We build cluster tools for flat-panel factories, each laid out for one customer's site.
We need a vacuum transfer robot that hangs in the transfer chamber's floor and moves glass sheets between stations.

1. Volume: 40 robots a year.
2. Glass: 730 x 920 x 0.7 mm, two sheets at a time, with 5 kg rated for each. At a station, the robot takes out the finished sheet and puts in a fresh one, with no turn between.
3. Each sheet moves 1,700 mm in a straight line, keeping its heading, in 3 s.
4. Lift 350 mm in 2 s. Half a turn in 3 s, and endless turning either way.
5. Repeatability: 0.1 mm.
6. Chamber: 1e-4 Pa, 0 to 80 °C. Wear dust must stay off the glass.
7. Chamber floor: opening 640 mm, flat sealing face out to 900 mm, sixteen M16 holes on a circle of 810 mm. Four 16 mm dowels lie on the same circle, the first 75° from a screw and the rest 90° apart.
8. Room: folded and loaded, the robot turns within a radius of 1,000 mm. It stays within 950 mm above the floor's sealing face with the lift up, and 850 mm below it.
9. Station pins leave two lanes free under a sheet, each 100 mm wide and 40 mm high, centred 190 mm either side of its centre line.
10. Our fitters must be able to level each sheet's supports on site.
11. Mass: 450 kg at most, for the site hoist.
12. Supply: 200 V three-phase. Servo drives stand in our cabinet. Electrical parts must be changeable from the air side with everything in the chamber left in place.
13. The maker is a vacuum-automation firm with its own machining, sheet-metal work, welding, grinding and clean assembly, and suppliers for castings, forgings, mouldings, composites, coatings, electronics and motion parts.

## Design

**What the chamber asks of the robot**

The loads that size it are 5 kg at full reach, and air pressure on whatever moves through the floor. Everything above the floor must live in vacuum at 80 °C, and endless turning rules out a cable to the arms.

**Reach and folding**

1. *Two arms side by side.* A single arm with a fork at each end would be simpler. But it must turn half round between taking out one sheet and putting in the next, which the brief rules out. So there are two arms, with shoulders 150 mm either side of the axis.

2. *Links of 520 mm.* The wrist starts 699 mm behind the shoulder line and ends 1,001 mm in front, 16° short of a straight arm. Links of 450 mm folded to the same angle would give only 900 x (0.672 + 1) = 1,505 mm, even dead straight. Folded, the farthest point is a corner of the upper hand at √(402² + 775²) = 873 mm.

3. *Belts make the straight line.* Pulleys of 88 and 44 teeth turn the elbow at twice the shoulder's speed. Pulleys of 28 and 56 teeth hold the fork's heading. One motor thus extends each arm, with nothing electrical in it. With a third of the 3 s each for speeding up, running and braking, moving 38 kg (estimated) at 0.85 m/s² puts 38 x 0.85 x 0.52 / 0.056 = 300 N in the upper-arm belt, whose steel cords are specified for 5 kN. A tensioner in each span sets both tension and fork heading.

**Two sheets 30 mm apart**

4. *A C-shaped upper hand.* Both elbows stand at the same height, so both arms use the same link pieces. The upper fork is raised by a wrist plate, a post and a crossbar, and the lower fork passes through this C. The upper prongs clear the lower sheet by 10.6 mm before droop.

5. *Carbon-fibre prongs.* The lanes allow a thin blade only, so stiffness decides. A box 78 x 13 mm with 3 mm walls at 250 GPa has a bending stiffness of 250,000 x 12,200 = 3.1 kN m². Solid aluminium of that outline has 1.0 kN m² and is heavier. Six pads carry each sheet on fluoroelastomer rings. Extending needs a friction coefficient of only 0.85 / 9.81 = 0.09.

6. *Levelling at the root.* A shim between each prong root and its seat is ground to a wedge, so the screws still clamp a full face. To save the fitters a surface grinder, 24 ready wedges go out with every robot: four each that taper by 0.1, 0.2 and so on up to 0.6 mm over their length of 142 mm. A step lifts the upper tip by 0.1 x 1,432 / 142 = 1.0 mm, and the lower by 0.1 x 1,170 / 142 = 0.8 mm. All four corners are round, so a wedge turned end for end lowers the tip instead; with square front corners it wouldn't enter the seat that way, and the set would have to be twice as large.

**Turning without end**

7. *Motors stay in air.* Motors on the turret would need a slip ring. Three coaxial shafts rise through the column instead: one turns the turret and two drive the arms. The controller runs both arm motors along with the turn.

8. *Magnetic-fluid seals.* They seal rotation without rubbing. Between 20 and 80 °C the aluminium seal housing outgrows the turn seal's steel cartridge by about 136 x 60 x 13e-6 = 0.11 mm. The housing is therefore shrunk on by 0.08 mm, which leaves only about 0.03 mm of play at 80 °C, against a fluid gap of 0.07 mm. The seat of the roller ring that centres the shaft is turned 0.06 mm too small, and the seal's shrink fit opens it to size. At 80 °C that fit has let go, but the seat has outgrown the ring by 165 x 60 x 12e-6 = 0.12 mm. That leaves about 0.06 mm of play, and only the ring's ten screws then hold it central. Whether they do has to be worked out before release. The shafts are magnetic 420 steel. The two small seals sit in 304 sleeves, so that the shafts around them don't shunt their magnets.

9. *One bearing carries the turret.* A crossed-roller ring of 80 x 165 x 22 mm stands on the air side of the seal. The reducer drives through a 1 mm steel diaphragm, which passes torque without play but doesn't fight the ring. Fourteen M6 screws of class 12.9 hold 14 x 13 kN x 0.15 x 0.0325 m = 890 N m by friction, against a peak of 738.

**Air pushes the lift up**

10. *A bellows, not a sliding seal.* A sliding seal would carry 350 mm of air-side column into the vacuum at each stroke. The welded bellows has a mean diameter of 260 mm, so air pushes up with 0.053 m² x 100 kPa = 5.3 kN. Less 2.4 kN of weight, the lift holds 2.9 kN downward.

11. *A 1.5 kW lift motor.* Through a 2:1 belt and a 10 mm lead it gives 7.2 x 2 x 0.9 x 2π / 0.01 = 8.1 kN. The 750 W motor of the other axes would give 2.7 kN, too little. Two size 30 rails guide the carriage. A rear bar ties bottom plate to flange beside the screw and shares its thrust.

**What each axis needs and has**

| Axis | Needs | Has, rated |
|---|---|---|
| Lift | 2.9 kN, plus 0.1 kN to accelerate the carriage and its load, plus the motor's and screw's own inertia | 8.1 kN up to 167 mm/s; 250 mm/s at most |
| Turn | 160 kg at 0.6 m (estimated) x 1.57 rad/s² = 90 N m | 2.4 x 2 x 100 x 0.7 = about 335 N m, 90°/s |
| Each shoulder | 38 kg x 0.85 m/s² x 1.04 m = 34 N m, plus the links' own inertia | 170 N m, 176°/s |

At full reach the overhang puts roughly 0.5 kN m on the shoulder's bearing (26 kg near 1.3 m, 32 kg near 0.45 m), and with both arms out roughly 0.9 kN m on the turret's ring. Their moment ratings, and those of elbow and wrist, must be confirmed with the suppliers.

**Keeping dust and air apart**

12. The links are closed by lids. A gutter under each shoulder pulley and a skirt round it form a labyrinth with 0.5 mm radial gaps. Each link's belt room breathes through a 20 µm mesh. The links' toothed pulleys are nickel-plated, so their belts wear no aluminium off them. The turret's four bought pulleys are bare aluminium, inside pan and deck.

13. The chamber O-ring hangs face down, so it snaps into a dovetail groove. Static seal faces are polished to Ra 0.4.

**Cables**

14. Three motor cables and three encoder cables rise to the carriage in a chain of 25 x 50 mm inside, each in its own cell. They fill 331 / 1,250 = 26% of it. The lift motor stands still and needs no chain.

**Making 40 a year**

- Links, hands, flange, carriage, column and turret: 6061-T6, milled or turned. Casting would need patterns for 40 sets a year and risks pores in vacuum walls. A steel flange would add 0.0166 m³ x 5,150 kg/m³ = 85 kg and break the mass limit.
- Shafts, elbow hubs, elbow posts and wrist posts: stainless steel, turned.
- Covers, connector panel, rims and shims: stainless sheet, laser-cut, and bent or ground where needed.
- Bottom plate: mild steel, ground, because its top is the lift's datum.
- Joints with several dowels: drilled and reamed with both pieces screwed together.
- Bought: motors, reducers, bearings, rails, ball screw, bellows, fluid seals, belts, stock pulleys, prongs, connectors.

**Assembly**

1. Press the small seals into their sleeves. Warm the seal housing to 70 °C and fit the turn seal. Build the three shafts into it.
2. Join carriage plate, cheeks and column. Add the shafts, diaphragm, reducer, ribs, motor plate and motors.
3. Stand the lift drive, connector panel and uprights on the bottom plate. Lower the carriage in, then fit flange, bellows and rear bar. Tighten the ball nut last, where it has found its own axis.
4. Fit the turret pan and both its belts, then the deck and the shoulder drives.
5. Fit the arms and tension the turret belts between them.
6. Fit the upper hand's wrist plate, then the lower hand, which reaches over it, then the post and the upper fork. Level the pads.
7. Lay the cables, set the encoder zeros of turn and arms with a 6 mm pin, the arms' with the shoulder lids off, and fit the covers.

For service, the covers come off in quarters. The lift must be blocked before its motor is removed, because air pushes it up under vacuum and its weight pulls it down when the chamber is vented.

**Check against the brief**

- Volume, 40 a year: met by the processes chosen; no piece made in-house needs a mould or die of its own.
- Glass and exchange: the arms move independently. Under 5 kg the upper tip hangs an estimated 6 mm at home, which leaves 4.6 mm over the lower sheet before the shims take out 4; to be tested.
- 5 kg per arm: drives suffice. Bearing ratings and droop are to be tested. The upper tip is estimated to hang 11 mm at full reach; shims take out 4 and the controller raises the lift by 4 to 5.
- 1,700 mm straight: met. 3 s: to be tested, with torque in hand.
- 350 mm lift and endless turning: met. 2 s and 3 s: to be tested, since lift and turn both run up to their top speeds, with ramps of 0.6 s and 1 s.
- 0.1 mm repeatability: to be tested at a steady temperature. Warming by 5 °C lengthens the aluminium links' reach by 1,001 x 5 x 23e-6 = 0.12 mm, so the controller needs a correction for heat, which is still to be worked out.
- Vacuum, 0 to 80 °C and dust: to be tested. The fluid gaps are only 0.05 to 0.07 mm, so the seal seats need tight tolerances.
- Chamber floor: met; the 624 mm body clears the opening by 8 mm a side, and the flange is 850 mm across. Its sixteen holes for M16 screws and four 16 mm dowel holes lie on the 810 mm circle, the first dowel 75° from a screw.
- Room: met, with 873 mm radius, 830 mm above at the upper buffer and 772 mm below.
- Lanes: met; the prongs lie 150 to 228 mm from the centre line. They take 19 mm of height, or 30 mm with full droop.
- Levelling: to be tested on site. The root shims allow it without a grinder, from the 24 wedges that go out with every robot. The model that follows shows only a flat shim at each of the four roots, not the set. The steepest lifts the upper tip by 6.0 mm and the lower by 4.9. Droop takes 4 of that at the upper tip; whether the rest covers the errors of machining must show on the first robots.
- Mass: 385 kg estimated; to be weighed.
- Supply: met at 200 V, with the drives in the cabinet. Air-side service: all electrical parts stand below the flange; a motor change is to be tried on the first robot. For the arms' motors the need is missed so far: a new one must have its encoder zero set, and the pin for that goes in under a shoulder lid, inside the chamber. A pin or mark must be added at the foot of the arm shafts, with a way to tell their turns apart, since one turn is only 7° of the shoulder.

Besides the arms' encoder zeros, one need is missed, and two trade-offs remain. The lift's brake is in its motor, so if the one belt breaks, nothing holds the lift, and it could crush a fitter. Before release the ball screw must get a spring-applied brake of its own, which drops with the motor's and whenever a sensor on the screw shows that the belt has failed. Holding alone takes 2,900 N x 0.01 m / 2π = 4.6 N m; what stopping the moving lift adds has to be worked out. So has the brake's place: the screw ends 6 mm above the bottom plate, and under the plate 78 mm are free, but a shaft through it would trap the belt unless its end comes off. The sensor, its wiring and the slip at which it trips are open too. The model that follows has neither brake nor sensor. Pumping down tilts the column by an estimated 0.4 mrad, or 1 mm at the fork's tip, so heights must be taught under vacuum. Pieces reamed together are matched sets, and many of their holes are blind, so a spare must be screwed to its partner on the bench and both reamed out for the next larger dowels.

design.py (build123d, millimetres) builds the pieces and their assembly, and ends with product, the parts list, where each made piece names the folder of its shop programs. Its other words: bodies: what moves as one, the first standing still; joins: how the copies of a body hold; joints: a tree, each at 0 in the pose drawn; stops: copies that meet at the end of a range; couples: gears, screws, belts and cables; springs: their two ends; cables: drawn only; order: each copy with the way it comes from, and how far; show: about six seconds of the product at work; stands: false if it is held, hung or bolted down; mounted: what a wall, door or bench holds; yearly: how many are made in a year; spec: the ratings, loads, sizes and flows of such a product; turn: leaves its place by turning; drives: what moves each axis; tools: tool points with their payload; tolerances: datums, sizes and fits that matter, by piece. Part 1 of 5:

FILE: design.py
"""Twin-arm vacuum transfer robot for flat-panel glass: lift, endless turn and two straight-line arms."""

import math
from collections import namedtuple

from build123d import *


UP, DOWN = (0, 0, 1), (0, 0, -1)


def polar(radius, angle, centre=(0, 0)):
    return (centre[0] + radius * math.cos(math.radians(angle)), centre[1] + radius * math.sin(math.radians(angle)))


def bolt_circle(d, count, start=0, centre=(0, 0)):
    return [polar(d / 2, start + 360 * k / count, centre) for k in range(count)]


def grid(xs, ys):
    return [(x, y) for x in xs for y in ys]


def both(size):
    return (-size, size)


# ---- Shop standards
FIT, WIDE_FIT, PRESS = 0.04, 0.2, 0.02  # off a spigot; off one of over 100 mm; off an N7 seat
LEAD_IN, CLAMP_GAP, FLOAT = 0.5, 0.1, 0.3  # a cap bears on its bearing before it seats; a floating ring has room both ways
ALIGN_PLAY = 1  # round ball nut and turn reducer, which find their own axis and are tightened last
FOOT_PRESS = 0.011  # on the input shafts' k5 journals
# Other bearing journals (k5), bearing seats (H7) and dowels (m6) are drawn at their nominal sizes
PITCH = {3: 0.5, 4: 0.7, 5: 0.8, 6: 1, 8: 1.25, 10: 1.5, 12: 1.75, 16: 2}
CORE = {3: 2.5, 4: 3.3, 5: 4.2, 6: 5, 8: 6.8, 10: 8.5, 12: 10.2, 16: 14}
CLEAR = {3: 3.4, 4: 4.5, 5: 5.5, 6: 6.6, 8: 9, 10: 11, 12: 13.5, 16: 17.5}
CAP_HEAD = {3: (5.5, 2.5), 4: (7, 3), 5: (8.5, 4), 6: (10, 5), 8: (13, 6), 10: (16, 8), 12: (18, 10)}  # ISO 4762: head, key
NUT = {4: (7, 3.2), 5: (8, 4.7), 6: (10, 5.2), 8: (13, 6.8)}  # ISO 4032: flats, height
SQUARE_NUT = (8, 4)  # DIN 557, M5
WASHER = (6.4, 12, 1.6)  # ISO 7089, M6
COUNTERBORE = {5: (9.5, 5.5), 6: (11, 6.5), 8: (14, 9), 10: (17.5, 11), 16: (28, 17)}
SUNK_HEAD = 2.24  # ISO 10642, times the thread
DRILL_POINT, JIG_DRILL_POINT, REAM_RUN_OUT = 140, 118, 0.5
GROOVE = {1: (1.4, 0.75), 2: (2.7, 1.5), 3.5: (4.7, 2.7), 5: (6.6, 3.9)}  # width and depth for each O-ring cord; the face grooves all look up when their ring is laid in
DOVETAIL, DOVETAIL_ENTRY = (7.2, 6.2, 60), 13  # mouth, depth and flank angle for a cord of 8 that hangs face down; the hole by which the cutter enters
STRETCH = 0.4  # a vacuum O-ring hugs the inner wall of its groove
SEAL_RA, SEAL_PLACE = 0.4, 0.05  # the faces on which it seals: roughness in um, and height plus or minus
CONE_L, CONE_ANGLE = {1: 1.2, 2: 2}, 20  # ISO 3601-2: the lead-in of a bore, for each cord that is pushed into one
HTD = {5: (0.57, 3.2, 2.1, 1.7), 8: (0.69, 5.2, 3.4, 2.2)}  # ISO 13050 pitch: pitch-line height, gap width, gap depth, belt back
TOOTH_TIP_R = 0.8  # on the 8M pulleys
KEY_W, KEYWAY_W, KEYWAY_DEPTH, KEYWAY_HUB = 6, 5.98, 3.5, 2.8  # DIN 6885 for shafts of 20, tight seat P9
ZERO_PIN_D = 6  # a gauge pin through two holes in line sets the encoder zero of the turn and of each arm
SHIM_T = 1  # before it is ground to measure

# ---- Axes
LIFT_STROKE, OVERTRAVEL = 350, 6
SHOULDER_X, LINK, FOLD, ARM_STROKE = 150, 520, 42.2, 1700
WRIST_Y = 2 * LINK * math.sin(math.radians(FOLD))
SWEEP = round(FOLD + math.degrees(math.asin((ARM_STROKE - WRIST_Y) / (2 * LINK))), 2)

# ---- Body
BODY_D, BODY_FLAT, BASE_T, BASE_GRIND = 624, 303, 20, 0.5  # the bottom plate is ground so much thinner than its stock
COVER_T, COVER_KINK_R, COVER_LAND, COVER_GAP, SEAM_Z = 1.5, 30, 2, 0.5, 395
COVER_SCREW_Y, LOWER_ROWS, UPPER_ROWS = 12, (32, 214, 386), (405, 540, 674, 760)
RECESS_ANGLE, RECESS_LEFT_Z, RECESS_RIGHT_Z = 24, 95, 180
FRAME_X = BODY_FLAT - COVER_T
FLANGE_D, FLANGE_Z, FLANGE_T, FLANGE_STEP_D, FLANGE_STEP = 850, 772, 38, 600, 1
FLANGE_PCD, FLANGE_BORE = 810, 334  # chamber face: 16 x M16 on a circle of 810
CHAMBER_SEAL, RING_SEAL, BELLOWS_SEAL = (712, 8), (359, 5), (263, 5)  # O-rings, bore and cord
FOOT_SEAL, HEAD_SEAL = (203, 3.5), (180, 3.5)
RING_D, RING_BORE, RING_T = 426, 236, 18
RING_SEAT = FLANGE_T - FLANGE_STEP - RING_T
RING_SCREWS, RING_JACKS = bolt_circle(404, 16, 11.25), bolt_circle(404, 4, 22.5)
GAUGE_HOLES = bolt_circle(478, 4, 49)

# ---- Frame
UPRIGHT_T, UPRIGHT_W, UPRIGHT_FOOT, UPRIGHT_H = 40, 140, 25, FLANGE_Z - BASE_T
UPRIGHT_X = FRAME_X - UPRIGHT_T
UPRIGHT_POCKET_Y, UPRIGHT_POCKET_W, UPRIGHT_FLOOR = 41, 38, 7
UPRIGHT_SCREWS, UPRIGHT_DOWEL_X = grid([22], both(UPRIGHT_POCKET_Y)), 13
UPRIGHT_DOWELS, UPRIGHT_HEAD_DOWEL = grid([UPRIGHT_DOWEL_X], both(14)), [(UPRIGHT_DOWEL_X, 0)]  # one at the head, where the flange's holes must stay blind
RAIL_W, RAIL_H, RAIL_L, RAIL_Z, RAIL_SEAT, RAIL_PITCH, RAIL_END = 28, 26, 720, 40, 3, 80, 40  # size 30 guide
RAIL_HOLES = [RAIL_END + k * RAIL_PITCH for k in range(9)]
BLOCK_W, BLOCK_L, BLOCK_H, BLOCK_HOLES, BLOCK_Z = 60, 98, 45, 20, (120, 340)
BATTEN_W, BATTEN_FOOT, BATTEN_SCREWS = 50, 28.5, grid(both(12), [20.5])
FRONT_BATTEN_FOOT, ROOF_SCREWS = 74, grid(both(12), [63.5])
REAR_BATTEN_T, REAR_BATTEN_FOOT, REAR_BATTEN_WINDOW = 16, 20, (24, 70)
SHEET_T, SHEET_R, BATTEN_T, BATTEN_R = 3, 4, 4, 5
BUFFER_D, BUFFER_H, BUFFER_X = 30, 40, 202
STOP_POST_H, STOP_POST_Y = BUFFER_H - 8, 25  # solid stops beside the buffers keep the bellows between 87 and 465 long
SENSOR_Y, SENSOR_H, SENSOR_SCREWS = -55, 28, grid([0], both(11))
DOG_Z, DOG_L, DOG_W, DOG_T = 234, 40, 18, 13
SENSOR_Z = (DOG_Z - (DOG_L + OVERTRAVEL) / 2, DOG_Z + LIFT_STROKE + (DOG_L + OVERTRAVEL) / 2)  # each trips half way to its buffer
TIE_SCREW_AT, TIE_BASE_T, TIE_H = (0, 10), 3, 7
UPRIGHT_TIES, UPRIGHT_EARTH, FLOOR_TIES = grid([10], (90, 280, 460)), (29, 40), grid([-8], (-90, 50))

# ---- Connector panel; places are across and up from the bottom plate
PANEL_Y, PANEL_W, PANEL_H, PANEL_FOOT, PANEL_ROOF, ROOF_W, PANEL_SHOULDER = -256, 256, 170, 34, 78, 156, 160
PANEL_SCREWS = grid(both(114), [22])
POWER_AT, POWER_SCREWS, POWER_CUTOUT = (-62, 30), grid(both(41.5), both(16)), (66, 35)  # size 10B bulkhead housing
ROUND_AT, ROUND_SCREWS, ROUND_HOLE = (5, 36), grid(both(11.5), both(11.5)), 20  # MIL-DTL-5015 shell 14S
ROUND_FLANGE, ROUND_BARREL = 30.2, 19.05
DSUB_25, DSUB_9, DSUB_PLAY = (47.04, 42.5), (25, 20.5), (1.2, 0.7)  # IEC 60807-3: screw pitch and cut-out length; the cut-out less the body
DSUB_25_AT, DSUB_9_AT, DSUB_CUTOUT_H = [(92, 22), (92, 46)], (42, 46), 11.4
HATCHES = grid(both(62), [113])  # two alike, side by side; the battery lies behind the right one
HATCH_W, HATCH_H, HATCH_GAP, HATCH_SCREWS = 120, 90, 22.5, grid(both(53), [0])
BATTERY_AT, BATTERY_SCREWS, GROMMET_AT = (62, 114), grid(both(32), [0]), (56, 84)
BOARD_AT, BOARD_W, BOARD_H, BOARD_T, BOARD_GAP = (-66, 110), 104, 68, 1.6, 10
BOARD_SCREWS = grid(both(47), both(29))
BOARD_PLUGS = {"encoders 1": (-27, -17), "encoders 2": (0, -17), "signals": (27, -17), "lift": (-30, 22), "turn": (-10, 22), "A": (10, 22), "B": (30, 22),
               "low limit": (-41, 5), "high limit": (-28, 5), "battery": (42, 5), "service": (29, 5)}
EARTH_AT = (-117, 62)
CHAIN_ROOM, CHAIN_WALL, CHAIN_R, CHAIN_FIXED = (25, 50), (4, 8), 75, (52, -211)  # inside height and width, and the links round them
CHAIN_MOVING, CHAIN_SLOT = (CHAIN_FIXED[0] - 2 * CHAIN_R, CHAIN_FIXED[1]), [size + 2 for size in CHAIN_ROOM]
CHAIN_SCREWS, CHAIN_FLANGE_T, CHAIN_END_H = grid(both(21), both(20)), 4, 8
HOOD_T, HOOD_W, HOOD_H, HOOD_Z = 2, PANEL_W + 6, 168, BASE_T + PANEL_H
HOOD_FRONT, HOOD_BACK, HOOD_NOSE = -278, -246, [(120, -278), (66, -298)]

# ---- Lift drive
SCREW_AT, SCREW_D, SCREW_LEAD, SCREW_Z, SCREW_TOP = (0, 228), 32, 10, 26, 770
LIFT_BELT_SPAN, LIFT_BELT_ANGLE, LIFT_PULLEY_Z, LIFT_BELT_W = 186, -21.5, 36, 25  # belt 600-5M
LIFT_SLIDE, LIFT_SLIDE_AT, LIFT_SEAT, LIFT_OPENING, NUT_POCKET = 12, -4, 4, 72, 10  # the motor slides 10 in and 2 out
LIFT_MOTOR_AT = polar(LIFT_BELT_SPAN, LIFT_BELT_ANGLE, SCREW_AT)
POST_D, POST_H, POST_SPIGOT, BRACKET_T = 24, 50, (16, 3), 20
BRACKET_Z = BASE_T + POST_H
BRACKET_TOP = BRACKET_Z + BRACKET_T
BRACKET_POSTS = [(-62, 246), (61, 137), (105, 249), (252, 124)]
BRACKET_OUTLINE, BRACKET_REACH = [(-84, 228), (45, 116), (175, 68), (300, 112), (250, 270), (40, 284), (-70, 276)], 306
HOUSING_D, HOUSING_H, HOUSING_PILOT, HOUSING_SCREWS, CAP_T = 90, 33, 58, bolt_circle(74, 4, 45), 10
HEAD_HOUSING_H, HEAD_HOUSING_LIP, HEAD_BEARING_Z = 22, 5, 756
LOCK_NUT_H, LOCK_GRUB_Z, NUT_SPACER_D, NUT_SPACER_H = 9, 3.5, 33, 8  # the spacer brings the nut out under the housing
LOCK_NUT_Z = BRACKET_TOP - NUT_SPACER_H - LOCK_NUT_H
LOCK_KEY_Z, LOCK_KEY_HOLE, LOCK_KEY_WAY = LOCK_NUT_Z + LOCK_GRUB_Z, 6, 54  # a key reaches the nut's grub screw from behind, through the rear batten's window and the bracket
NUT_D, NUT_L, NUT_FLANGE_T, NUT_SCREWS = 50, 90, 12, bolt_circle(65, 6)
Motor = namedtuple("Motor", "square length flange pilot pilot_h pcd screw shaft shaft_l")  # IEC 60072 servo flanges
LIFT_MOTOR, AXIS_MOTOR = Motor(130, 181, 12, 110, 3, 145, 8, 24, 55), Motor(80, 152, 10, 70, 3, 90, 6, 19, 40)

# ---- Carriage
CARRIAGE_Z, CARRIAGE_T, CARRIAGE_D, CARRIAGE_BORE, COLUMN_SEAT = 280, 30, 334, 120, 3
CARRIAGE_TOP = CARRIAGE_Z + CARRIAGE_T
CHEEK_X, CHEEK_T, CHEEK_W, TONGUE_W = UPRIGHT_X + RAIL_SEAT - BLOCK_H - SHIM_T, 40, 156, 72
CHEEK_Z, CHEEK_TOP = BASE_T + BUFFER_H + OVERTRAVEL, FLANGE_Z - BUFFER_H - LIFT_STROKE - OVERTRAVEL
CHEEK_MID, CHEEK_SCREW_Y, CHEEK_DOWEL_Y = CHEEK_X - CHEEK_T / 2, 55, 70
CHEEK_SCREWS, CHEEK_DOWELS = grid(both(CHEEK_MID), both(CHEEK_SCREW_Y)), grid(both(CHEEK_MID), both(CHEEK_DOWEL_Y))
MOTOR_PLATE_Z, MOTOR_PLATE_T = 168, 20
MOTOR_PLATE_TOP = MOTOR_PLATE_Z + MOTOR_PLATE_T
RIB_X, RIB_T, RIB_ROOT, RIB_HEEL, RIB_TIP, RIB_NOSE = 54, 20, 96, 180, 270, 30  # two ribs beside the ball nut join the two plates to a box
RIB_H, RIB_BOLTS, RIB_DOWELS, RIB_NOSE_SCREWS = CARRIAGE_Z - MOTOR_PLATE_TOP, (110, 166), (138,), (255,)
NUT_ARM_W, CHAIN_ARM_W, CHAIN_STEP, CHAIN_STEP_Y = 2 * RIB_X + RIB_T, 88, 15, -175
MOTOR_RADIUS, MOTOR_FORK_W = 221.2, 88  # belts 670-5M
SLIDE_L, SLIDE_W, SLIDE_T, SLIDE_SCREWS = 104, 132, 10, grid(both(26), both(55))
SLIDE_IN, SLIDE_OUT = 10, 3  # a belt goes over the motor pulley's rim at 8.3 in
MOTORS = {"turn": (135, 0), "A": (225, 45), "B": (315, 80)}  # bearing from the axis, and drop on spacers
SPACER_D, INPUT_BELT_W, INPUT_BELT_DROP = 16, 15, 25
PULLEY_RIM, PULLEY_HUB, PULLEY_COLLAR = 3, 10, 3
TIE_POSTS, TIE_POST_H = grid([-99], both(50)), 60
BELLOWS_BORE, BELLOWS_D, BELLOWS_FLANGE_D, BELLOWS_FLANGE_T, BELLOWS_FOLDS = 240, 280, 326, 15, 36
BELLOWS_SCREWS = bolt_circle(304, 12, 15)
BELLOWS_Z, BELLOWS_TOP = CARRIAGE_TOP + BELLOWS_FLANGE_T, FLANGE_Z + RING_SEAT - BELLOWS_FLANGE_T

# ---- Strain-wave reducer, size 40, hollow, with its crossed-roller bearing
REDUCER_D, REDUCER_FLANGE_T, REDUCER_RING_D, REDUCER_L, REDUCER_PILOT = 170, 32, 140, 56, 100
WAVE_D, WAVE_BORE, WAVE_OUT, WAVE_L = 59, 46, 12, 79
REDUCER_FLANGE_SCREWS, REDUCER_RING_SCREWS, WAVE_SCREWS = bolt_circle(158, 12, 15), bolt_circle(122, 12), bolt_circle(52, 4, 45)
TURN_RATIO, ARM_RATIO = 100, 50

# ---- Column and feedthrough
COLUMN_D, COLUMN_BORE, COLUMN_PILOT, COLUMN_TOP = 220, 168, 172, 775
COLUMN_Z = CARRIAGE_TOP - COLUMN_SEAT
COLUMN_FOOT_SCREWS, COLUMN_HEAD_SCREWS = bolt_circle(186, 12), bolt_circle(204, 12)
SEAL_HOUSING_H, SEAL_HOUSING_FLANGE, SEAL_HOUSING_D = 48, 16, 180
ROLLER_RING, ROLLER_INNER_SCREWS, ROLLER_OUTER_SCREWS = (80, 165, 22), bolt_circle(97, 10), bolt_circle(148, 10, 18)  # RU124
TURN_SEAL, OUTER_SEAL, INNER_SEAL = (110, 136, 36), (40, 56, 28), (20, 28, 24)  # bore, outside, width
SEAL_SHRINK, SEAT_SWELL = 0.08, 0.06  # off the housing's bore for the turn seal; off the roller ring's seat, which that shrink fit opens again
SLEEVE_FIT = 0.02  # off a seal's sleeve: the magnets pull it aside by all its play, and that comes out of the fluid gap
JOURNAL_POSITION = 0.025  # of the turn seal's journal to the roller ring's; each seal's bore is turned in one chucking with what centres it
SLEEVE_END, OUTER_SLEEVE_SEAL, INNER_SLEEVE_SEAL = 2, (58, 2), (30, 1)  # a sleeve stands so far past each end of its seal; its O-ring
OUTER_SLEEVE_L, INNER_SLEEVE_L = OUTER_SEAL[2] + 2 * SLEEVE_END, INNER_SEAL[2] + 2 * SLEEVE_END
B6002, B6804, B6808, B6908, B6204 = (15, 32, 9), (20, 32, 7), (40, 52, 7), (40, 62, 12), (20, 47, 14)
B7205, B71912, RB10016 = (25, 52, 15), (60, 85, 13), (100, 140, 16)
DRIVE_FLANGE_Z, DRIVE_FLANGE_D, DRIVE_FLANGE_T, TURN_ZERO = MOTOR_PLATE_TOP + REDUCER_L, 200, 24, [(0, -93)]
DIAPHRAGM_Z, DIAPHRAGM_T, DIAPHRAGM_BORE, DIAPHRAGM_FREE_D, DIAPHRAGM_DOWELS = DRIVE_FLANGE_Z + DRIVE_FLANGE_T, 1, 48, 140, bolt_circle(158, 2)
DIAPHRAGM_RING_T, DIAPHRAGM_WASHER_T = 8, 4
TURN_SHAFT_Z, TURN_SHAFT_TOP, TURN_SHAFT_D, TURN_SHAFT_BORE = DIAPHRAGM_Z + DIAPHRAGM_T, 833, 78, 50
TURN_FOOT_DOWELS, TURN_FOOT_SCREWS = bolt_circle(65, 2), [p for k, p in enumerate(bolt_circle(65, 16)) if k % 8]  # fourteen of class 12.9 hold 890 N m by friction
TURN_HEAD_SCREWS, TURN_HEAD_DOWELS = bolt_circle(86, 8, 22.5), bolt_circle(86, 2, 90)
OUTER_STACK_Z = TURN_SHAFT_TOP - 2 * B6908[2] - OUTER_SLEEVE_L
OUTER_SHAFT_Z, OUTER_SHAFT_TOP, OUTER_SHAFT_D, OUTER_SHAFT_BORE = 86, 878, 44, 26
INNER_SHAFT_Z, INNER_SHAFT_TOP, INNER_SHAFT_D = 52, 912, 22
CLIP_T, CLIP_GROOVE_D, CLIP_GROOVE_W, CLIP_LAND = 1.2, 33.7, 1.3, 4  # DIN 472, 32
INNER_FLOAT = 0.5  # the room of the inner shaft's foot bearing, each way
INNER_FOOT_Z = OUTER_SHAFT_Z + CLIP_LAND + INNER_FLOAT
INNER_STACK_Z = OUTER_SHAFT_TOP - CLIP_LAND - 2 * B6804[2] - INNER_SLEEVE_L
KEY_L = 20

# ---- Turret
PAN_Z, PAN_H, PAN_R, PAN_BOSS_D, PAN_BOSS_H = 829, 71, 104, 240, 12
PAN_WALL, PAN_FLOOR, PAN_HOLE, PAN_RELIEF = 20, 16, 56, 2
DECK_Z, DECK_T, DECK_R = PAN_Z + PAN_H, 25, 119
DECK_TOP = DECK_Z + DECK_T
DECK_SCREWS = [(s * x, y) for s in both(1) for x, y in (polar(94, a, (SHOULDER_X, 0)) for a in (-90, -45, 45, 90))] + grid(both(26), both(94))
DECK_DOWELS, DECK_RECESS, DECK_HOLE = [(-45, -94), (45, 94)], (76, 15), 80
DECK_RELIEF_W, DECK_RELIEF = 90, 5  # over the upper belt, which meets its pulley's rim 4.5 before it could meet the deck
TURRET_LID, TURRET_LID_T, TURRET_LID_SCREWS = (140, 9, 116), 6, grid([0], (74, 100))  # width, and from where to where
TURRET_BELT_Z = {"A": 867.5, "B": 891.5}  # belts 500-5M
IDLER, IDLER_X, IDLER_IN, IDLER_OUT = (20, 34, 15), 30, 8, 3  # how far it slides into its belt, and away from it
DRUM_D, DRUM_H, DRUM_PILOT, DRUM_SEAT, DRUM_TEETH = 214, 90, 150, 53, 88
DRUM_COLLAR_D, DRUM_COLLAR_Z = 232, 30  # the arm's belt stands on the collar
DRUM_SCREWS, DRUM_DOWEL, ARM_ZERO_RADIUS = bolt_circle(194, 8, 22.5), [(97, 0)], 97
SHOULDER_REDUCER_Z = DECK_TOP + DRUM_SEAT
INPUT_SHAFT_Z, INPUT_SHAFT_D = PAN_Z + PAN_FLOOR - B6002[2], 24
INPUT_HUB_Z, INPUT_HUB_D, INPUT_HUB_T, INPUT_HUB_L = SHOULDER_REDUCER_Z + WAVE_L - WAVE_OUT, 64, 4, 24

# ---- Upper arm; heights are from its underside
ARM_Z, ARM_H, SHOULDER_R, ELBOW_R = 971, 81, 145, 101
ARM_ROOM, ARM_CEILING, ARM_WEB, ARM_RIB = (131, 76), 53, 14, 20  # the belt room's radii at shoulder and elbow
ARM_SEAT = SHOULDER_REDUCER_Z + REDUCER_L - ARM_Z
ARM_BAYS = ((141, 270), (290, 420))
SKIRT_D, SKIRT_H, SKIRT_SCREWS = 286, 18, [polar(136.5, a) for a in range(90, 271, 45)]
MAZE_GAP, MAZE_END_GAP, SKIRT_SPIGOT = 0.5, 1, 3  # the labyrinths' gaps across and along their axes
GUTTER_D, GUTTER_WALL, GUTTER_FLOOR, GUTTER_H, GUTTER_SCREWS = 258, 4, 4, 12, bolt_circle(223, 6)
GUTTER_Z = DECK_TOP + DRUM_COLLAR_Z - GUTTER_FLOOR
SKIRT_LIP_Z, SKIRT_GROOVE_Z = (GUTTER_Z + height + MAZE_END_GAP - ARM_Z + SKIRT_H for height in (GUTTER_FLOOR, GUTTER_H))
VENT_D, VENT_FRAME, VENT_T, VENT_SCREWS = 56, 60, 4, grid(both(24), both(24))  # each belt room breathes through a filter in its floor
ARM_VENT, FOREARM_VENT = (300, 0), (370, 0)
SHOULDER_LID_T, SHOULDER_LID_END, SHOULDER_LID_INSET = 8, 158, 3
BELLY_LID, LID_T, LID_PLAY = (79, 385), 3, 0.3
ELBOW_PLATE_T, ELBOW_PLATE_BOSS, POST_SEAT = 6, 8, 3
ELBOW_BEARING_Z, ELBOW_LIP_D = 63, 128
ELBOW_RING_D, ELBOW_RING_T, ELBOW_RING_SCREWS = 196, 8, bolt_circle(168, 8)
STOP_RADIUS, STOP_PIN_D, STOP_PIN_L, STOP_PIN_DEPTH, STOP_OVERRUN = 84, 12, 28, 10, 2  # the pin meets 2 degrees of shoulder past each end of the stroke
GREASE_ANGLE, GREASE_WAY = 76, 3  # a plugged hole on each side of the elbow ring
STOP_PINS = {side: polar(STOP_RADIUS, side * (SWEEP - 2 * FOLD)) for side in both(1)}  # one hole for the right arm and one for the left
ARM_BELT_W, ARM_BELT_Z, BELT_RIM, RIM_PLAY, BELT_FLOAT = 25, 30, 3, 0.2, 1.5  # an arm belt's play to the rims under it, and to the one over it
HUB_HEAD_D, HUB_BORE, HUB_H = 112, 60, 33
HUB_TOP_SCREWS, HUB_TOP_DOWEL, HUB_FOOT_SCREWS, HUB_FOOT_DOWEL = bolt_circle(86, 8, 22.5), [(43, 0)], bolt_circle(82, 8), [polar(41, 202.5)]
ELBOW_TEETH, ELBOW_RIM_D, ELBOW_RIM_BORE, ELBOW_RIM_SCREWS, ELBOW_SCREW_DEPTH = DRUM_TEETH // 2, 120, 76, bolt_circle(92, 4, 22.5), 10
ELBOW_TEETH_H = RIM_PLAY + ARM_BELT_W + BELT_FLOAT
ELBOW_PULLEY_H = ELBOW_BEARING_Z - ARM_BELT_Z + ARM_BELT_W / 2 + RIM_PLAY
ELBOW_POST_D, ELBOW_POST_SCREWS, POST_FOOT_DOWEL, POST_TOP_DOWEL = 50, bolt_circle(32, 4, 45), [(-16, 0)], [(16, 0)]

# ---- Belt clamps and tensioners
JAW_TEETH, JAW_T, JAW_LUG, JAW_GAP, JAW_SQUEEZE = 8, 7, (10, 16.5), 16, 0.2  # jaw and plate reach equally far from the belt's land, and each has a lug of this length and height
JAW_L, JAW_MARGIN, JAW_SCREW_X, JAW_SCREW_OFFSET, DRAW_SCREW_Y = 8 * JAW_TEETH, 7, (-20, 12), 3.5, 11.5
JAW_CHANNEL, JAW_CHANNEL_PLAY, JAW_SLIT = HTD[8][3] - JAW_SQUEEZE, 0.4, 1
ARM_JAWS, FORE_JAWS = (136, 368), (152, 296)  # along the span that runs out as the arm extends, and along the one that runs in

# ---- Forearm; heights are from its underside
FOREARM_Z, FOREARM_H, WRIST_R = 1064, 50, 88
FOREARM_ROOM, FOREARM_FLOOR, FOREARM_BAY, FOREARM_BAY_DEPTH = (62, 75), 11, (70, 416), 5  # the belt room's radii at elbow and wrist
LUG_ROOM, LUG_ROOM_END = 21, 345  # how far outside the belt the walls stand where the tensioners' lugs pass, and up to where
FOREARM_LID_START, FOREARM_SEAM, FOREARM_LID_INSET, FOREARM_LID_T = 112, 232, 3, 4
ELBOW_CAP_T, ELBOW_CAP_END, ELBOW_CAP_EDGE = 10, [(72, 110), (130, 45)], 1.5
STOP_GROOVE, STOP_SWING = (STOP_PIN_D + 1, 7), SWEEP + 2 * STOP_OVERRUN
FORE_BELT_W, FORE_BELT_Z = 20, 26.2
FORE_TEETH, FORE_PULLEY_Z, FORE_RIM_D, FORE_PULLEY_BORE = 28, 13, 78, 14
FORE_PULLEY_H = FORE_BELT_Z + FORE_BELT_W / 2 + BELT_FLOAT - FORE_PULLEY_Z
ELBOW_POST_Z = ELBOW_PLATE_BOSS - POST_SEAT
ELBOW_POST_L = FOREARM_Z + FORE_PULLEY_Z + POST_SEAT - ARM_Z - ELBOW_POST_Z
WRIST_TEETH, WRIST_PULLEY_Z, WRIST_PULLEY_H, WRIST_BEARING_Z = 2 * FORE_TEETH, 13, 28, 17
WRIST_POST_D, WRIST_POST_Z, WRIST_POST_SCREWS, RETAINER_SCREWS = 68, 9, bolt_circle(48, 6), bolt_circle(46, 3, 30)
RETAINER_T, RETAINER_PILOT = 5, 30
WRIST_FLANGE_D, WRIST_FLANGE_T, WRIST_PILOT = 128, 13, 60
WRIST_RIB_D, WRIST_RIB_W, LID_GROOVE = 144, 3, 2  # a ring on the flange runs in a groove under the lid
LID_OVER_PULLEY = FOREARM_H - FOREARM_LID_T - WRIST_PULLEY_Z - WRIST_PULLEY_H
WRIST_RIB_H, WRIST_TROUGH = LID_OVER_PULLEY + LID_GROOVE - MAZE_GAP, LID_OVER_PULLEY - MAZE_END_GAP
WRIST_SCREWS, WRIST_FLANGE_SCREWS, WRIST_DOWEL = bolt_circle(108, 6), bolt_circle(108, 3, 30), [(0, 54)]

# ---- Hands; places are from the fork's centre line and the wrist axis, heights from the wrist flange
HAND_Z = FOREARM_Z + WRIST_PULLEY_Z + WRIST_PULLEY_H + WRIST_FLANGE_T
PRONG_X, PRONG_W, PRONG_BACK, PRONG_TAPER, PRONG_TIP_R = 189, 78, -94, -884, 18
PRONG_T, FORK_PITCH, BAR_T, BAR_DROP = 13, 30, 50, 7  # the bar's underside lies so far under the upper prongs' tops
PRONG_SKIN, PRONG_INSERT_D, PRONG_VENT = 3, 20, 3
# Under one sheet the upper fork's tip hangs 2 low at home and 7 at full reach, under 5 kg 6 and 11. The root shims take out 4 of that, and the
# controller raises the lift along the stroke by the 4 to 5 that the arm adds. Even without either it passes the lower sheet with 6 to spare.
PAD_D, PAD_H, PAD_PITCH, PAD_MIDDLE = 35, 5, 361, -1021
PAD_SEAL = (21, 3.5)  # the O-ring on which the glass lies
PAD_X = PRONG_W / 2 - PRONG_TIP_R
PADS = grid([PAD_X], [PAD_MIDDLE + k * PAD_PITCH for k in (-1, 0, 1)])
GLASS = (730, 920, 0.7)
ROOT_W, ROOT_FRONT, ROOT_RAMP_END, ROOT_THIN, ROOT_THICK = 82, -402, -213, 12, 20
ROOT_SLOTS, PRONG_SCREWS = [(-310, 116, 36), (-170, 116, 42)], grid(both(26), (-377, -239, -104))
UPPER_ROOT_BACK, UPPER_ROOT_SCREWS = 50, grid(both(22), (-65, 25))
LOWER_ROOT_BACK, LOWER_ROOT_TAIL, LOWER_ROOT_SCREWS, PRONG_KEY_HOLE = -70, 10, grid(both(26), (-190, -140)), 14
ROOT_SHIM_L, ROOT_SHIM_SLOT, ROOT_SHIM_SLOTS = 142, (110, 13), grid(both(24), [-71])
WRIST_PLATE_T, WRIST_PLATE_HEEL, HEEL_X, HAND_GAP = 16, 30, -248, 6
HAND_W, HAND_BACK, HAND_BOSS_R, WING_X, WING_Z = 480, -30, 72, -70, WRIST_PLATE_T + HAND_GAP
LOWER_PRONG_Z = WING_Z + ROOT_THICK
HAND_POCKET, HAND_POCKET_AT, HAND_POCKET_DEPTH, HAND_HOLE_D = (160, 79), (-25, -84), 12, 46
HAND_RELIEF, HAND_RELIEF_AT, HAND_WEB = (160, 56), (50, -168), 14
BAR_LEFT, BAR_RIGHT, BAR_BACK, BAR_CORNER = -464, 248, 76, 62
UPPER_PRONG_Z = LOWER_PRONG_Z + FORK_PITCH
BAR_Z = UPPER_PRONG_Z + PRONG_T - BAR_DROP
BAR_ROOMS, BAR_ROOM_Y, BAR_WEB, BAR_LEDGE = ((-366, -240), (-138, 134)), (-79, 61), 5, 12
BAR_LID_ROWS = (BAR_ROOM_Y[0] - BAR_LEDGE / 2, BAR_ROOM_Y[1] + BAR_LEDGE / 2)
BAR_LID_SCREWS, BAR_LID_DOWELS = grid((-365, -240, -135, 0, 135), BAR_LID_ROWS), grid((-345, -260, -115, 115), BAR_LID_ROWS)
BAR_EYE, BAR_EYE_BOSS, HAND_POST_X, POST_CAP_X = [(-67, -9)], 20, -380, -360
HAND_POST_SCREWS = grid((-446, -398), (-62, -8)) + [(-398, 40)]
PLATE_DOWELS, BAR_DOWELS = grid([-422], (-78, 16)), grid([-422], (-46, 36))
POST_CAP_T, POST_CAP_SCREWS = 4, [(-452, -83), (-392, -83), (-452, 10), (-394, 64)]


# ---- Features. Holes and turned profiles are noted in DRAWING, the table that the programs are written from.
Feature = namedtuple("Feature", "kind places d depth through head", defaults=(False, None))
DRAWING = []


def on(z, points, out=UP):
    """Places on a level face, each with its Z pointing out of the metal."""
    return [Plane((x, y, z), x_dir=(1, 0, 0), z_dir=out).location for x, y in points]


def on_plane(plane, points):
    return [plane.location * Pos(x, y) for x, y in points]


def about(centre, points):
    return [(centre[0] + x, centre[1] + y) for x, y in points]


def spun(points):
    return Solid.revolve(Face(Wire.make_polygon([(r, 0, z) for r, z in points])), 360, Axis.Z)


def sink(feature, wall):
    """Cuts a hole from its wall, given as (radius, depth) from the mouth down."""
    DRAWING.append(feature)
    tool = spun([(0, 0), *[(r, -depth) for r, depth in wall], *([(0, -wall[-1][1])] if wall[-1][0] else [])])
    with Locations(*feature.places):
        add(tool, mode=Mode.SUBTRACT)


def drill_end(d, depth, point=DRILL_POINT):
    return [(d / 2, depth), (0, depth + d / 2 / math.tan(math.radians(point / 2)))]


def tapped(places, m, depth, through=False):
    end = [] if through else [(CORE[m] / 2, depth), *drill_end(CORE[m], depth + 2 * PITCH[m])]
    sink(Feature("tap", places, m, depth, through), [(m / 2, 0), (m / 2, depth), *end])


def drilled(places, d, depth):
    sink(Feature("drill", places, d, depth, True), [(d / 2, 0), (d / 2, depth)])


def counterbored(places, m, depth, head_depth=None):
    head = (COUNTERBORE[m][0], head_depth or COUNTERBORE[m][1])
    sink(Feature("counterbore", places, CLEAR[m], depth, True, head), [(head[0] / 2, 0), (head[0] / 2, head[1]), (CLEAR[m] / 2, head[1]), (CLEAR[m] / 2, depth)])


def countersunk(places, m, depth):
    head = SUNK_HEAD * m
    sink(Feature("countersink", places, CLEAR[m], depth, True, head), [(head / 2, 0), (CLEAR[m] / 2, (head - CLEAR[m]) / 2), (CLEAR[m] / 2, depth)])


def reamed(places, d, depth, through=False, point=DRILL_POINT):
    end = [] if through else [((d - 0.2) / 2, depth), *drill_end(d - 0.2, depth + REAM_RUN_OUT, point)]
    sink(Feature("ream", places, d, depth, through), [(d / 2, 0), (d / 2, depth), *end])


def bored(places, d, depth, through=False):
    """A round seat or opening with a lead-in."""
    sink(Feature("bore", places, d, depth, through), [(d / 2 + LEAD_IN, 0), (d / 2, LEAD_IN), (d / 2, depth)])


def ring_groove(place, inner_d, outer_d, depth):
    DRAWING.append(Feature("groove", place, (inner_d + outer_d) / 2, depth, False, (outer_d - inner_d) / 2))
    with Locations(*place):
        add(spun([(inner_d / 2, 0), (outer_d / 2, 0), (outer_d / 2, -depth), (inner_d / 2, -depth)]), mode=Mode.SUBTRACT)


def seal_groove(place, seal):
    width, depth = GROOVE[seal[1]]
    ring_groove(place, seal[0] + STRETCH, seal[0] + STRETCH + 2 * width, depth)


def dovetail_groove(place, seal):
    """Its mouth is narrower than the cord, so that the ring snaps in and can't drop out."""
    mouth, depth, angle = DOVETAIL
    middle, floor = sum(seal) / 2, mouth + 2 * depth / math.tan(math.radians(angle))
    with Locations(*place):
        add(spun([(middle - mouth / 2, 0), (middle + mouth / 2, 0), (middle + floor / 2, -depth), (middle - floor / 2, -depth)]), mode=Mode.SUBTRACT)
        with Locations((middle, 0)):
            Cylinder(DOVETAIL_ENTRY / 2, depth, align=(Align.CENTER, Align.CENTER, Align.MAX), mode=Mode.SUBTRACT)


def keyway(shaft_d, z, length, depth):
    """DIN 6885 keyway with round ends, on the +X side."""
    with BuildSketch(Plane.YZ.offset(shaft_d / 2)) as slot:
        with Locations((0, z)):
            SlotOverall(length, KEYWAY_W, rotation=90)
    DRAWING.append(Feature("keyway", [Plane.YZ.offset(shaft_d / 2).location * Pos(0, z)], KEYWAY_W, depth, False, length))
    extrude(slot.sketch, amount=-depth, mode=Mode.SUBTRACT)


def turned(start, outside, inside=(), edge=LEAD_IN, cones=()):
    """The half section of a turned piece. Steps are (diameter, up to z), from the height start; outer corners are chamfered.
    Cones are (diameter, z, cord): the edges of a bore over which an O-ring goes in from above."""
    def side(steps):
        tops = [start] + [z for _, z in steps]
        return [Vector(d / 2, z) for (d, top), low in zip(steps, tops) for z in (low, top)]
    corners = side(outside) + side(inside or [(0, outside[-1][1])])[::-1]
    points = []
    for before, here, after in zip(corners[-1:] + corners, corners, corners[1:] + corners[:1]):
        a, b = here - before, after - here
        size = min(edge, 0.3 * a.length, 0.3 * b.length)
        sharp = a.cross(b).Z < 0 or here.X == 0 or size < 0.25
        cone = next((CONE_L[cord] for d, z, cord in cones if here == Vector(d / 2, z)), 0)
        across, along = (cone * math.tan(math.radians(CONE_ANGLE)), cone) if cone else (size, size)
        points += [here] if sharp and not cone else [here - a.normalized() * across, here + b.normalized() * along]
    DRAWING.append(Feature("profile", [(p.X, p.Y) for p in points], 0, 0))
    return Face(Wire.make_polygon([(p.X, 0, p.Y) for p in points]))


def tip_d(teeth, pitch):
    return round(teeth * pitch / math.pi - 2 * HTD[pitch][0], 2)


def gap_outline(teeth, pitch):
    """One gap on +X: the middles of its bottom and of a tip's rounding, and where that rounding meets the bottom and the land."""
    _, width, depth, _ = HTD[pitch]
    tip = tip_d(teeth, pitch) / 2
    bottom, arm, reach = Vector(tip - depth + width / 2, 0), tip - TOOTH_TIP_R, width / 2 + TOOTH_TIP_R
    angle = math.degrees(math.acos((bottom.X ** 2 + arm ** 2 - reach ** 2) / (2 * bottom.X * arm)))
    rounding = Vector(polar(arm, angle))
    return bottom, rounding, bottom + (rounding - bottom) * (width / 2 / reach), Vector(polar(tip, angle))


def tooth_gaps(teeth, pitch, z):
    """The round-bottomed gaps of a toothed pulley, with rounded tips between them."""
    bottom, rounding, flank, land = gap_outline(teeth, pitch)
    over = lambda p: Vector(p.X, -p.Y)
    with BuildSketch() as gap:
        with BuildLine():
            ThreePointArc(flank, bottom - (HTD[pitch][1] / 2, 0), over(flank))
            RadiusArc(flank, land, -TOOTH_TIP_R)
            RadiusArc(over(flank), over(land), TOOTH_TIP_R)
            Polyline(land, land + (1, 0), over(land) + (1, 0), over(land))
        make_face()
    with BuildSketch(Plane.XY.offset(z)) as gaps:
        with PolarLocations(0, teeth):
            add(gap.sketch)
    return gaps.sketch


def tangent_angle(r1, r2, length):
    return math.degrees(math.acos((r1 - r2) / length))


def taper(r1, r2, length=LINK):
    """Two circles on X and their common tangents: the outline of a link or a belt."""
    a, far = tangent_angle(r1, r2, length), (length, 0)
    return Face(Wire([
        Edge.make_three_point_arc(polar(r1, a), (-r1, 0), polar(r1, -a)), Edge.make_line(polar(r1, -a), polar(r2, -a, far)),
        Edge.make_three_point_arc(polar(r2, -a, far), (length + r2, 0), polar(r2, a, far)), Edge.make_line(polar(r2, a, far), polar(r1, a))]))


def arm_outline(inset=0):
    return taper(SHOULDER_R - inset, ELBOW_R - inset)


def forearm_outline(inset=0):
    return taper(ELBOW_R - inset, WRIST_R - inset)


def along_edges(r1, r2, inset, stations):
    """Points on both long sides of a link."""
    slope = math.radians(tangent_angle(r1, r2, LINK))
    return [(x, side * (r1 - inset - x * math.cos(slope)) / math.sin(slope)) for x in stations for side in both(1)]


def box(x0, x1, y0=-500, y1=500):
    return Face(Wire.make_polygon([(x0, y0), (x1, y0), (x1, y1), (x0, y1)]))


def sharp_corners(sketch, outer=True):
    """The outer, or the inner, corners of a sketch."""
    found = []
    for face in sketch.faces():
        for corner in face.vertices():
            at = Vector(corner)
            ways = [e.tangent_at(0) if (e @ 0 - at).length < 1e-4 else -e.tangent_at(1) for e in face.edges()
                    if not e.is_closed and min((e @ 0 - at).length, (e @ 1 - at).length) < 1e-4]
            if len(ways) == 2 and (ways[0] + ways[1]).length > 0.05 and face.is_inside(at + (ways[0] + ways[1]).normalized() * 0.1) == outer:
                found.append(corner)
    return found


def channel(height, foot, roof, t, r):
    """The section of a sheet with a foot and a roof bent toward +Y, its back on Y = 0."""
    with BuildSketch(Plane.YZ) as section:
        Polygon((0, 0), (foot, 0), (foot, t), (t, t), (t, height - t), (roof, height - t), (roof, height), (0, height), align=None)
        fillet(section.vertices().filter_by(lambda v: abs(v.X) < 0.01), r + t)
        fillet(section.vertices().filter_by(lambda v: abs(v.X - t) < 0.01), r)
    return section.sketch


CENTRE = [(0, 0)]
ELBOW = (LINK, 0)
FRAME_SCREWS = [(s * (UPRIGHT_X + x), y) for s in both(1) for x, y in UPRIGHT_SCREWS]
FRAME_DOWELS, FLANGE_DOWELS = ([(s * (UPRIGHT_X + x), y) for s in both(1) for x, y in places] for places in (UPRIGHT_DOWELS, UPRIGHT_HEAD_DOWEL))
REAR_BATTEN_SCREWS, FRONT_BATTEN_SCREWS = [(0, FRAME_X - REAR_BATTEN_T / 2)], about((0, -FRAME_X), BATTEN_SCREWS)
RIB_BOLT_HOLES, RIB_DOWEL_HOLES, RIB_NOSE_HOLES = (grid(both(RIB_X), places) for places in (RIB_BOLTS, RIB_DOWELS, RIB_NOSE_SCREWS))
BUFFERS, STOP_POSTS = grid(both(BUFFER_X), [0]), grid(both(CHEEK_MID), [STOP_POST_Y])
UPRIGHT_SIDE = Plane.XZ.offset(UPRIGHT_W / 2)
IDLER_Y = tip_d(40, 5) / 2 + HTD[5][3] + IDLER[1] / 2
IDLER_AT = (IDLER_X, IDLER_Y)
LIFT_MOTOR_SCREWS = bolt_circle(LIFT_MOTOR.pcd, 4, 0, LIFT_MOTOR_AT)
AXIS_MOTOR_SCREWS = bolt_circle(AXIS_MOTOR.pcd, 4, 45)
BELLY_SCREWS = along_edges(SHOULDER_R, ELBOW_R, 10, (105, 190, 280, 368))
BELLY_DOWELS = along_edges(SHOULDER_R, ELBOW_R, 10, (125, 350))
ELBOW_PLATE_SCREWS = along_edges(SHOULDER_R, ELBOW_R, 8.5, (400, 465)) + [polar(ELBOW_R - 8.5, a, ELBOW) for a in (-80, 0, 80)]
ELBOW_PLATE_DOWEL = [polar(ELBOW_R - 8.5, 40, ELBOW)]
SHOULDER_LID_SCREWS = along_edges(SHOULDER_R, ELBOW_R, 11, (-15, 145)) + [(11 - SHOULDER_R, 0)]
ELBOW_CAP_SCREWS = along_edges(ELBOW_R, WRIST_R, 7.5, (55,)) + [polar(ELBOW_R - 7.5, a) for a in both(135)]
JAW_LID_SCREWS = along_edges(ELBOW_R, WRIST_R, 8.5, (142, 220))
FOREARM_LID_SCREWS = along_edges(ELBOW_R, WRIST_R, 8.5, (244, 380, 520)) + [(LINK + WRIST_R - 8.5, 0)]
JAW_LID_DOWELS, FOREARM_LID_DOWELS = (along_edges(ELBOW_R, WRIST_R, 8.5, stations) for stations in ((128, 206), (258, 500)))


# ---- Frame and covers
def make_mounting_flange():
    with BuildPart() as flange:
        with BuildSketch():
            Circle(FLANGE_D / 2)
        extrude(amount=FLANGE_T)
        bored(on(FLANGE_T, CENTRE), FLANGE_STEP_D, FLANGE_STEP)
        bored(on(FLANGE_T - FLANGE_STEP, CENTRE), RING_D, RING_T)
        bored(on(RING_SEAT, CENTRE), FLANGE_BORE, RING_SEAT, through=True)
        seal_groove(on(RING_SEAT, CENTRE), RING_SEAL)
        tapped(on(RING_SEAT, RING_SCREWS), 6, 10.5)
        tapped(on(FLANGE_T - FLANGE_STEP, GAUGE_HOLES), 8, 12)
        counterbored(on(FLANGE_T, bolt_circle(FLANGE_PCD, 16)), 16, FLANGE_T)
        tapped(on(FLANGE_T, bolt_circle(FLANGE_PCD, 4, 30) + bolt_circle(FLANGE_PCD, 4, 60)), 16, FLANGE_T, through=True)
        reamed(on(FLANGE_T, bolt_circle(FLANGE_PCD, 4, 75)), 16, FLANGE_T, through=True)
        dovetail_groove(on(0, CENTRE, DOWN), CHAMBER_SEAL)
        tapped(on(0, FRAME_SCREWS, DOWN), 12, 23)
        reamed(on(0, FLANGE_DOWELS, DOWN), 8, 11)
        tapped(on(0, REAR_BATTEN_SCREWS, DOWN), 8, 18)
        tapped(on(0, FRONT_BATTEN_SCREWS, DOWN), 5, 11)
        tapped(on(0, BUFFERS + STOP_POSTS, DOWN), 8, 12)
        bored(on(0, [SCREW_AT], DOWN), HOUSING_PILOT, 4)
        tapped(on(0, about(SCREW_AT, HOUSING_SCREWS), DOWN), 6, 12)
    return flange.part


def make_inner_ring():
    with BuildPart() as ring:
        with BuildSketch():
            Circle((RING_D - WIDE_FIT) / 2)
        extrude(amount=RING_T)
        bored(on(RING_T, CENTRE), RING_BORE, RING_T, through=True)
        counterbored(on(RING_T, RING_SCREWS), 6, RING_T)
        tapped(on(RING_T, RING_JACKS), 6, RING_T, through=True)
        tapped(on(0, BELLOWS_SCREWS, DOWN), 6, 11.5)
    return ring.part

def make_bottom_plate():
    """Ground flat, and left bare under uprights, rear batten and posts: its top is the datum of the lift."""
    with BuildPart() as plate:
        with BuildSketch(Plane.XY.offset(BASE_GRIND)):
            Circle(BODY_D / 2)
        extrude(amount=BASE_T - BASE_GRIND)
        tapped(on(BASE_T, FRAME_SCREWS), 12, BASE_T, through=True)
        reamed(on(BASE_T, FRAME_DOWELS), 8, BASE_T, through=True)
        tapped(on(BASE_T, BRACKET_POSTS), 10, BASE_T, through=True)
        reamed(on(BASE_T, BRACKET_POSTS), POST_SPIGOT[0], POST_SPIGOT[1] + 1, point=JIG_DRILL_POINT)
        tapped(on(BASE_T, BUFFERS + STOP_POSTS + REAR_BATTEN_SCREWS), 8, BASE_T, through=True)
        tapped(on(BASE_T, about((0, PANEL_Y), PANEL_SCREWS)), 5, 11)
        tapped(on(BASE_T, about(TIE_SCREW_AT, FLOOR_TIES)), 4, 9)
    return plate.part


def make_upright():
    """Carries a rail on its inner face, X = 0, and the covers on its outer one"""
    inner, outer = Plane((0, 0, 0), x_dir=(0, -1, 0), z_dir=(-1, 0, 0)), Plane.YZ.offset(UPRIGHT_T)
    with BuildPart() as upright:
        Box(UPRIGHT_T, UPRIGHT_W, UPRIGHT_H, align=(Align.MIN, Align.CENTER, Align.MIN))
        Box(RAIL_SEAT, RAIL_W + 0.1, UPRIGHT_H, align=(Align.MIN, Align.CENTER, Align.MIN), mode=Mode.SUBTRACT)
        with BuildSketch(outer):
            with Locations(*grid(both(UPRIGHT_POCKET_Y), [UPRIGHT_H / 2])):
                RectangleRounded(UPRIGHT_POCKET_W, UPRIGHT_H - 2 * UPRIGHT_FOOT, 8.5)
        extrude(amount=UPRIGHT_FLOOR - UPRIGHT_T, mode=Mode.SUBTRACT)
        tapped(on_plane(inner.offset(-RAIL_SEAT), [(0, RAIL_Z - BASE_T + z) for z in RAIL_HOLES]), 8, 18)
        tapped(on_plane(inner, [p for z in SENSOR_Z for p in about((-SENSOR_Y, z - BASE_T), SENSOR_SCREWS)]), 3, UPRIGHT_FLOOR, through=True)
        tapped(on_plane(outer, grid(both(COVER_SCREW_Y), [z - BASE_T for z in LOWER_ROWS + UPPER_ROWS])), 4, 8)
        side_wall = (UPRIGHT_W - UPRIGHT_POCKET_W) / 2 - UPRIGHT_POCKET_Y
        tapped(on_plane(UPRIGHT_SIDE, about(TIE_SCREW_AT, UPRIGHT_TIES) + [UPRIGHT_EARTH]), 4, side_wall, through=True)
        for z, out, dowel_places in ((0, DOWN, UPRIGHT_DOWELS), (UPRIGHT_H, UP, UPRIGHT_HEAD_DOWEL)):
            drilled(on(z, UPRIGHT_SCREWS, out), CLEAR[12], UPRIGHT_FOOT)
            reamed(on(z, dowel_places, out), 8, 10)
    return upright.part


def make_rear_batten():
    """Backs a seam of the covers, and takes the ball screw's thrust from bottom plate to flange. Its screws sit in the windows"""
    middle = REAR_BATTEN_FOOT + REAR_BATTEN_WINDOW[1] / 2
    with BuildPart() as bar:
        Box(BATTEN_W, REAR_BATTEN_T, UPRIGHT_H, align=(Align.CENTER, Align.MIN, Align.MIN))
        with BuildSketch(Plane.XZ):
            with Locations(*grid([0], (middle, UPRIGHT_H - middle))):
                RectangleRounded(*REAR_BATTEN_WINDOW, 4.5)
        extrude(amount=-REAR_BATTEN_T, mode=Mode.SUBTRACT)
        tapped(on_plane(Plane.XZ, grid(both(COVER_SCREW_Y), [z - BASE_T for z in LOWER_ROWS + UPPER_ROWS])), 4, 8)
        for z, out in ((0, DOWN), (UPRIGHT_H, UP)):
            drilled(on(z, [(0, REAR_BATTEN_T / 2)], out), CLEAR[8], REAR_BATTEN_FOOT)
    return bar.part


def make_front_batten():
    """Backs a seam of the covers"""
    foot_z = HOOD_Z + HOOD_T
    height = FLANGE_Z - foot_z
    with BuildPart() as strip:
        extrude(channel(height, FRONT_BATTEN_FOOT, BATTEN_FOOT, BATTEN_T, BATTEN_R), amount=BATTEN_W / 2, both=True)
        drilled(on(height, BATTEN_SCREWS), CLEAR[5], BATTEN_T)
        tapped(on_plane(Plane.XZ, grid(both(COVER_SCREW_Y), [z - foot_z for z in LOWER_ROWS + UPPER_ROWS if z > foot_z])), 4, BATTEN_T, through=True)
        drilled(on(0, ROOF_SCREWS, DOWN), CLEAR[5], BATTEN_T)
    return strip.part


ROLL_R = BODY_D / 2 - COVER_T
KINK_ARM = math.hypot(ROLL_R - COVER_KINK_R, COVER_LAND)
KINK_AT = math.degrees(math.acos((FRAME_X - COVER_KINK_R) / KINK_ARM))
KINK_ANGLE = KINK_AT + math.degrees(math.atan2(COVER_LAND, ROLL_R - COVER_KINK_R))
KINK_CENTRE = polar(KINK_ARM, KINK_AT)
LOWER_COVER, UPPER_COVER = (BASE_T + COVER_GAP, SEAM_Z - COVER_GAP / 2), (SEAM_Z + COVER_GAP / 2, FLANGE_Z - COVER_GAP)


def cover(span, rows, notch_start=0, notch_end=0):
    """A quarter of the body from the flat on +X to the flat on +Y. A notch, given by its height, opens the connector recess."""
    def side(t):
        half = [(FRAME_X + t, COVER_GAP / 2), *(polar(COVER_KINK_R + t, KINK_ANGLE * k / 2, KINK_CENTRE) for k in range(3)), polar(ROLL_R + t, KINK_ANGLE)]
        return half + [polar(ROLL_R + t, 45)] + [(y, x) for x, y in half[::-1]]
    low, high = span
    with BuildPart() as sheet:
        with BuildSketch():
            with BuildLine():
                for p in (side(0), side(COVER_T)):
                    for k in (0, 3, 6, 9):
                        Line(p[k], p[k + 1])
                    for k in (1, 4, 7):
                        ThreePointArc(*p[k:k + 3])
                for k in (0, -1):
                    Line(side(0)[k], side(COVER_T)[k])
            make_face()
        extrude(amount=high - low)
        for notch, first, plane, across in ((notch_start, 0, Plane.YZ, 1), (notch_end, 90 - RECESS_ANGLE, Plane((0, 0, 0), x_dir=(-1, 0, 0), z_dir=(0, 1, 0)), -1)):
            drilled(on_plane(plane.offset(BODY_FLAT), [(across * COVER_SCREW_Y, z - low) for z in rows if z > notch]), CLEAR[4], COVER_T)
            if notch:
                with BuildSketch():
                    Polygon((0, 0), polar(BODY_D, first), polar(BODY_D, first + RECESS_ANGLE), align=None)
                extrude(amount=notch - low, mode=Mode.SUBTRACT)
    return sheet.part


def make_upper_cover():
    return cover(UPPER_COVER, UPPER_ROWS)


def make_lower_cover():
    return cover(LOWER_COVER, LOWER_ROWS)


def make_left_recess_cover():
    return cover(LOWER_COVER, LOWER_ROWS, notch_end=RECESS_LEFT_Z)


def make_right_recess_cover():
    return cover(LOWER_COVER, LOWER_ROWS, notch_start=RECESS_RIGHT_Z)


DSUBS = [(at, DSUB_25) for at in DSUB_25_AT] + [(DSUB_9_AT, DSUB_9)]
DSUB_SCREWS = [p for at, (pitch, _) in DSUBS for p in about(at, grid(both(pitch / 2), [0]))]
HATCH_POSTS = [p for at in HATCHES for p in about(at, HATCH_SCREWS)]
CHAIN_ON_ROOF = (CHAIN_FIXED[0], CHAIN_FIXED[1] - PANEL_Y)


def chain_slot(at, z):
    with BuildSketch(Plane.XY.offset(z)) as slot:
        with Locations(at):
            RectangleRounded(*CHAIN_SLOT, 6.5)
    return slot.sketch


def make_connector_panel():
    with BuildPart() as panel:
        extrude(channel(PANEL_H, PANEL_FOOT, PANEL_ROOF, SHEET_T, SHEET_R), amount=PANEL_W / 2, both=True)
        with BuildSketch(Plane.XZ):
            add(box(ROOF_W / 2, PANEL_W / 2, PANEL_SHOULDER, PANEL_H))
            mirror(about=Plane.YZ)
        extrude(amount=-PANEL_ROOF, mode=Mode.SUBTRACT)
        with BuildSketch(Plane.XZ):
            with Locations(POWER_AT):
                RectangleRounded(*POWER_CUTOUT, 2)
            for at, (_, length) in DSUBS:
                with Locations(at):
                    RectangleRounded(length, DSUB_CUTOUT_H, 2)
        extrude(amount=-SHEET_T, mode=Mode.SUBTRACT)
        drilled(on_plane(Plane.XZ, [ROUND_AT]), ROUND_HOLE, SHEET_T)
        drilled(on_plane(Plane.XZ, [GROMMET_AT]), 8, SHEET_T)
        drilled(on_plane(Plane.XZ, about(POWER_AT, POWER_SCREWS) + [EARTH_AT]), CLEAR[4], SHEET_T)
        small = about(ROUND_AT, ROUND_SCREWS) + DSUB_SCREWS + HATCH_POSTS + about(BATTERY_AT, BATTERY_SCREWS) + about(BOARD_AT, BOARD_SCREWS)
        tapped(on_plane(Plane.XZ, small), 3, SHEET_T, through=True)
        drilled(on(0, PANEL_SCREWS, DOWN), CLEAR[5], SHEET_T)
        extrude(chain_slot(CHAIN_ON_ROOF, PANEL_H), amount=-SHEET_T, mode=Mode.SUBTRACT)
        drilled(on(PANEL_H, about(CHAIN_ON_ROOF, CHAIN_SCREWS)), CLEAR[4], SHEET_T)
        drilled(on(PANEL_H, about((0, -FRAME_X - PANEL_Y), ROOF_SCREWS)), CLEAR[5], SHEET_T)
    return panel.part


HOOD_SCREWS = about((0, -FRAME_X), ROOF_SCREWS)


def hood_plan(half_width):
    right = [*HOOD_NOSE[::-1], (half_width, HOOD_FRONT), (half_width, HOOD_BACK), (BATTEN_W / 2, HOOD_BACK), (BATTEN_W / 2, FRONT_BATTEN_FOOT - FRAME_X)]
    return Face(Wire.make_polygon(right + [(-x, y) for x, y in right[::-1]]))
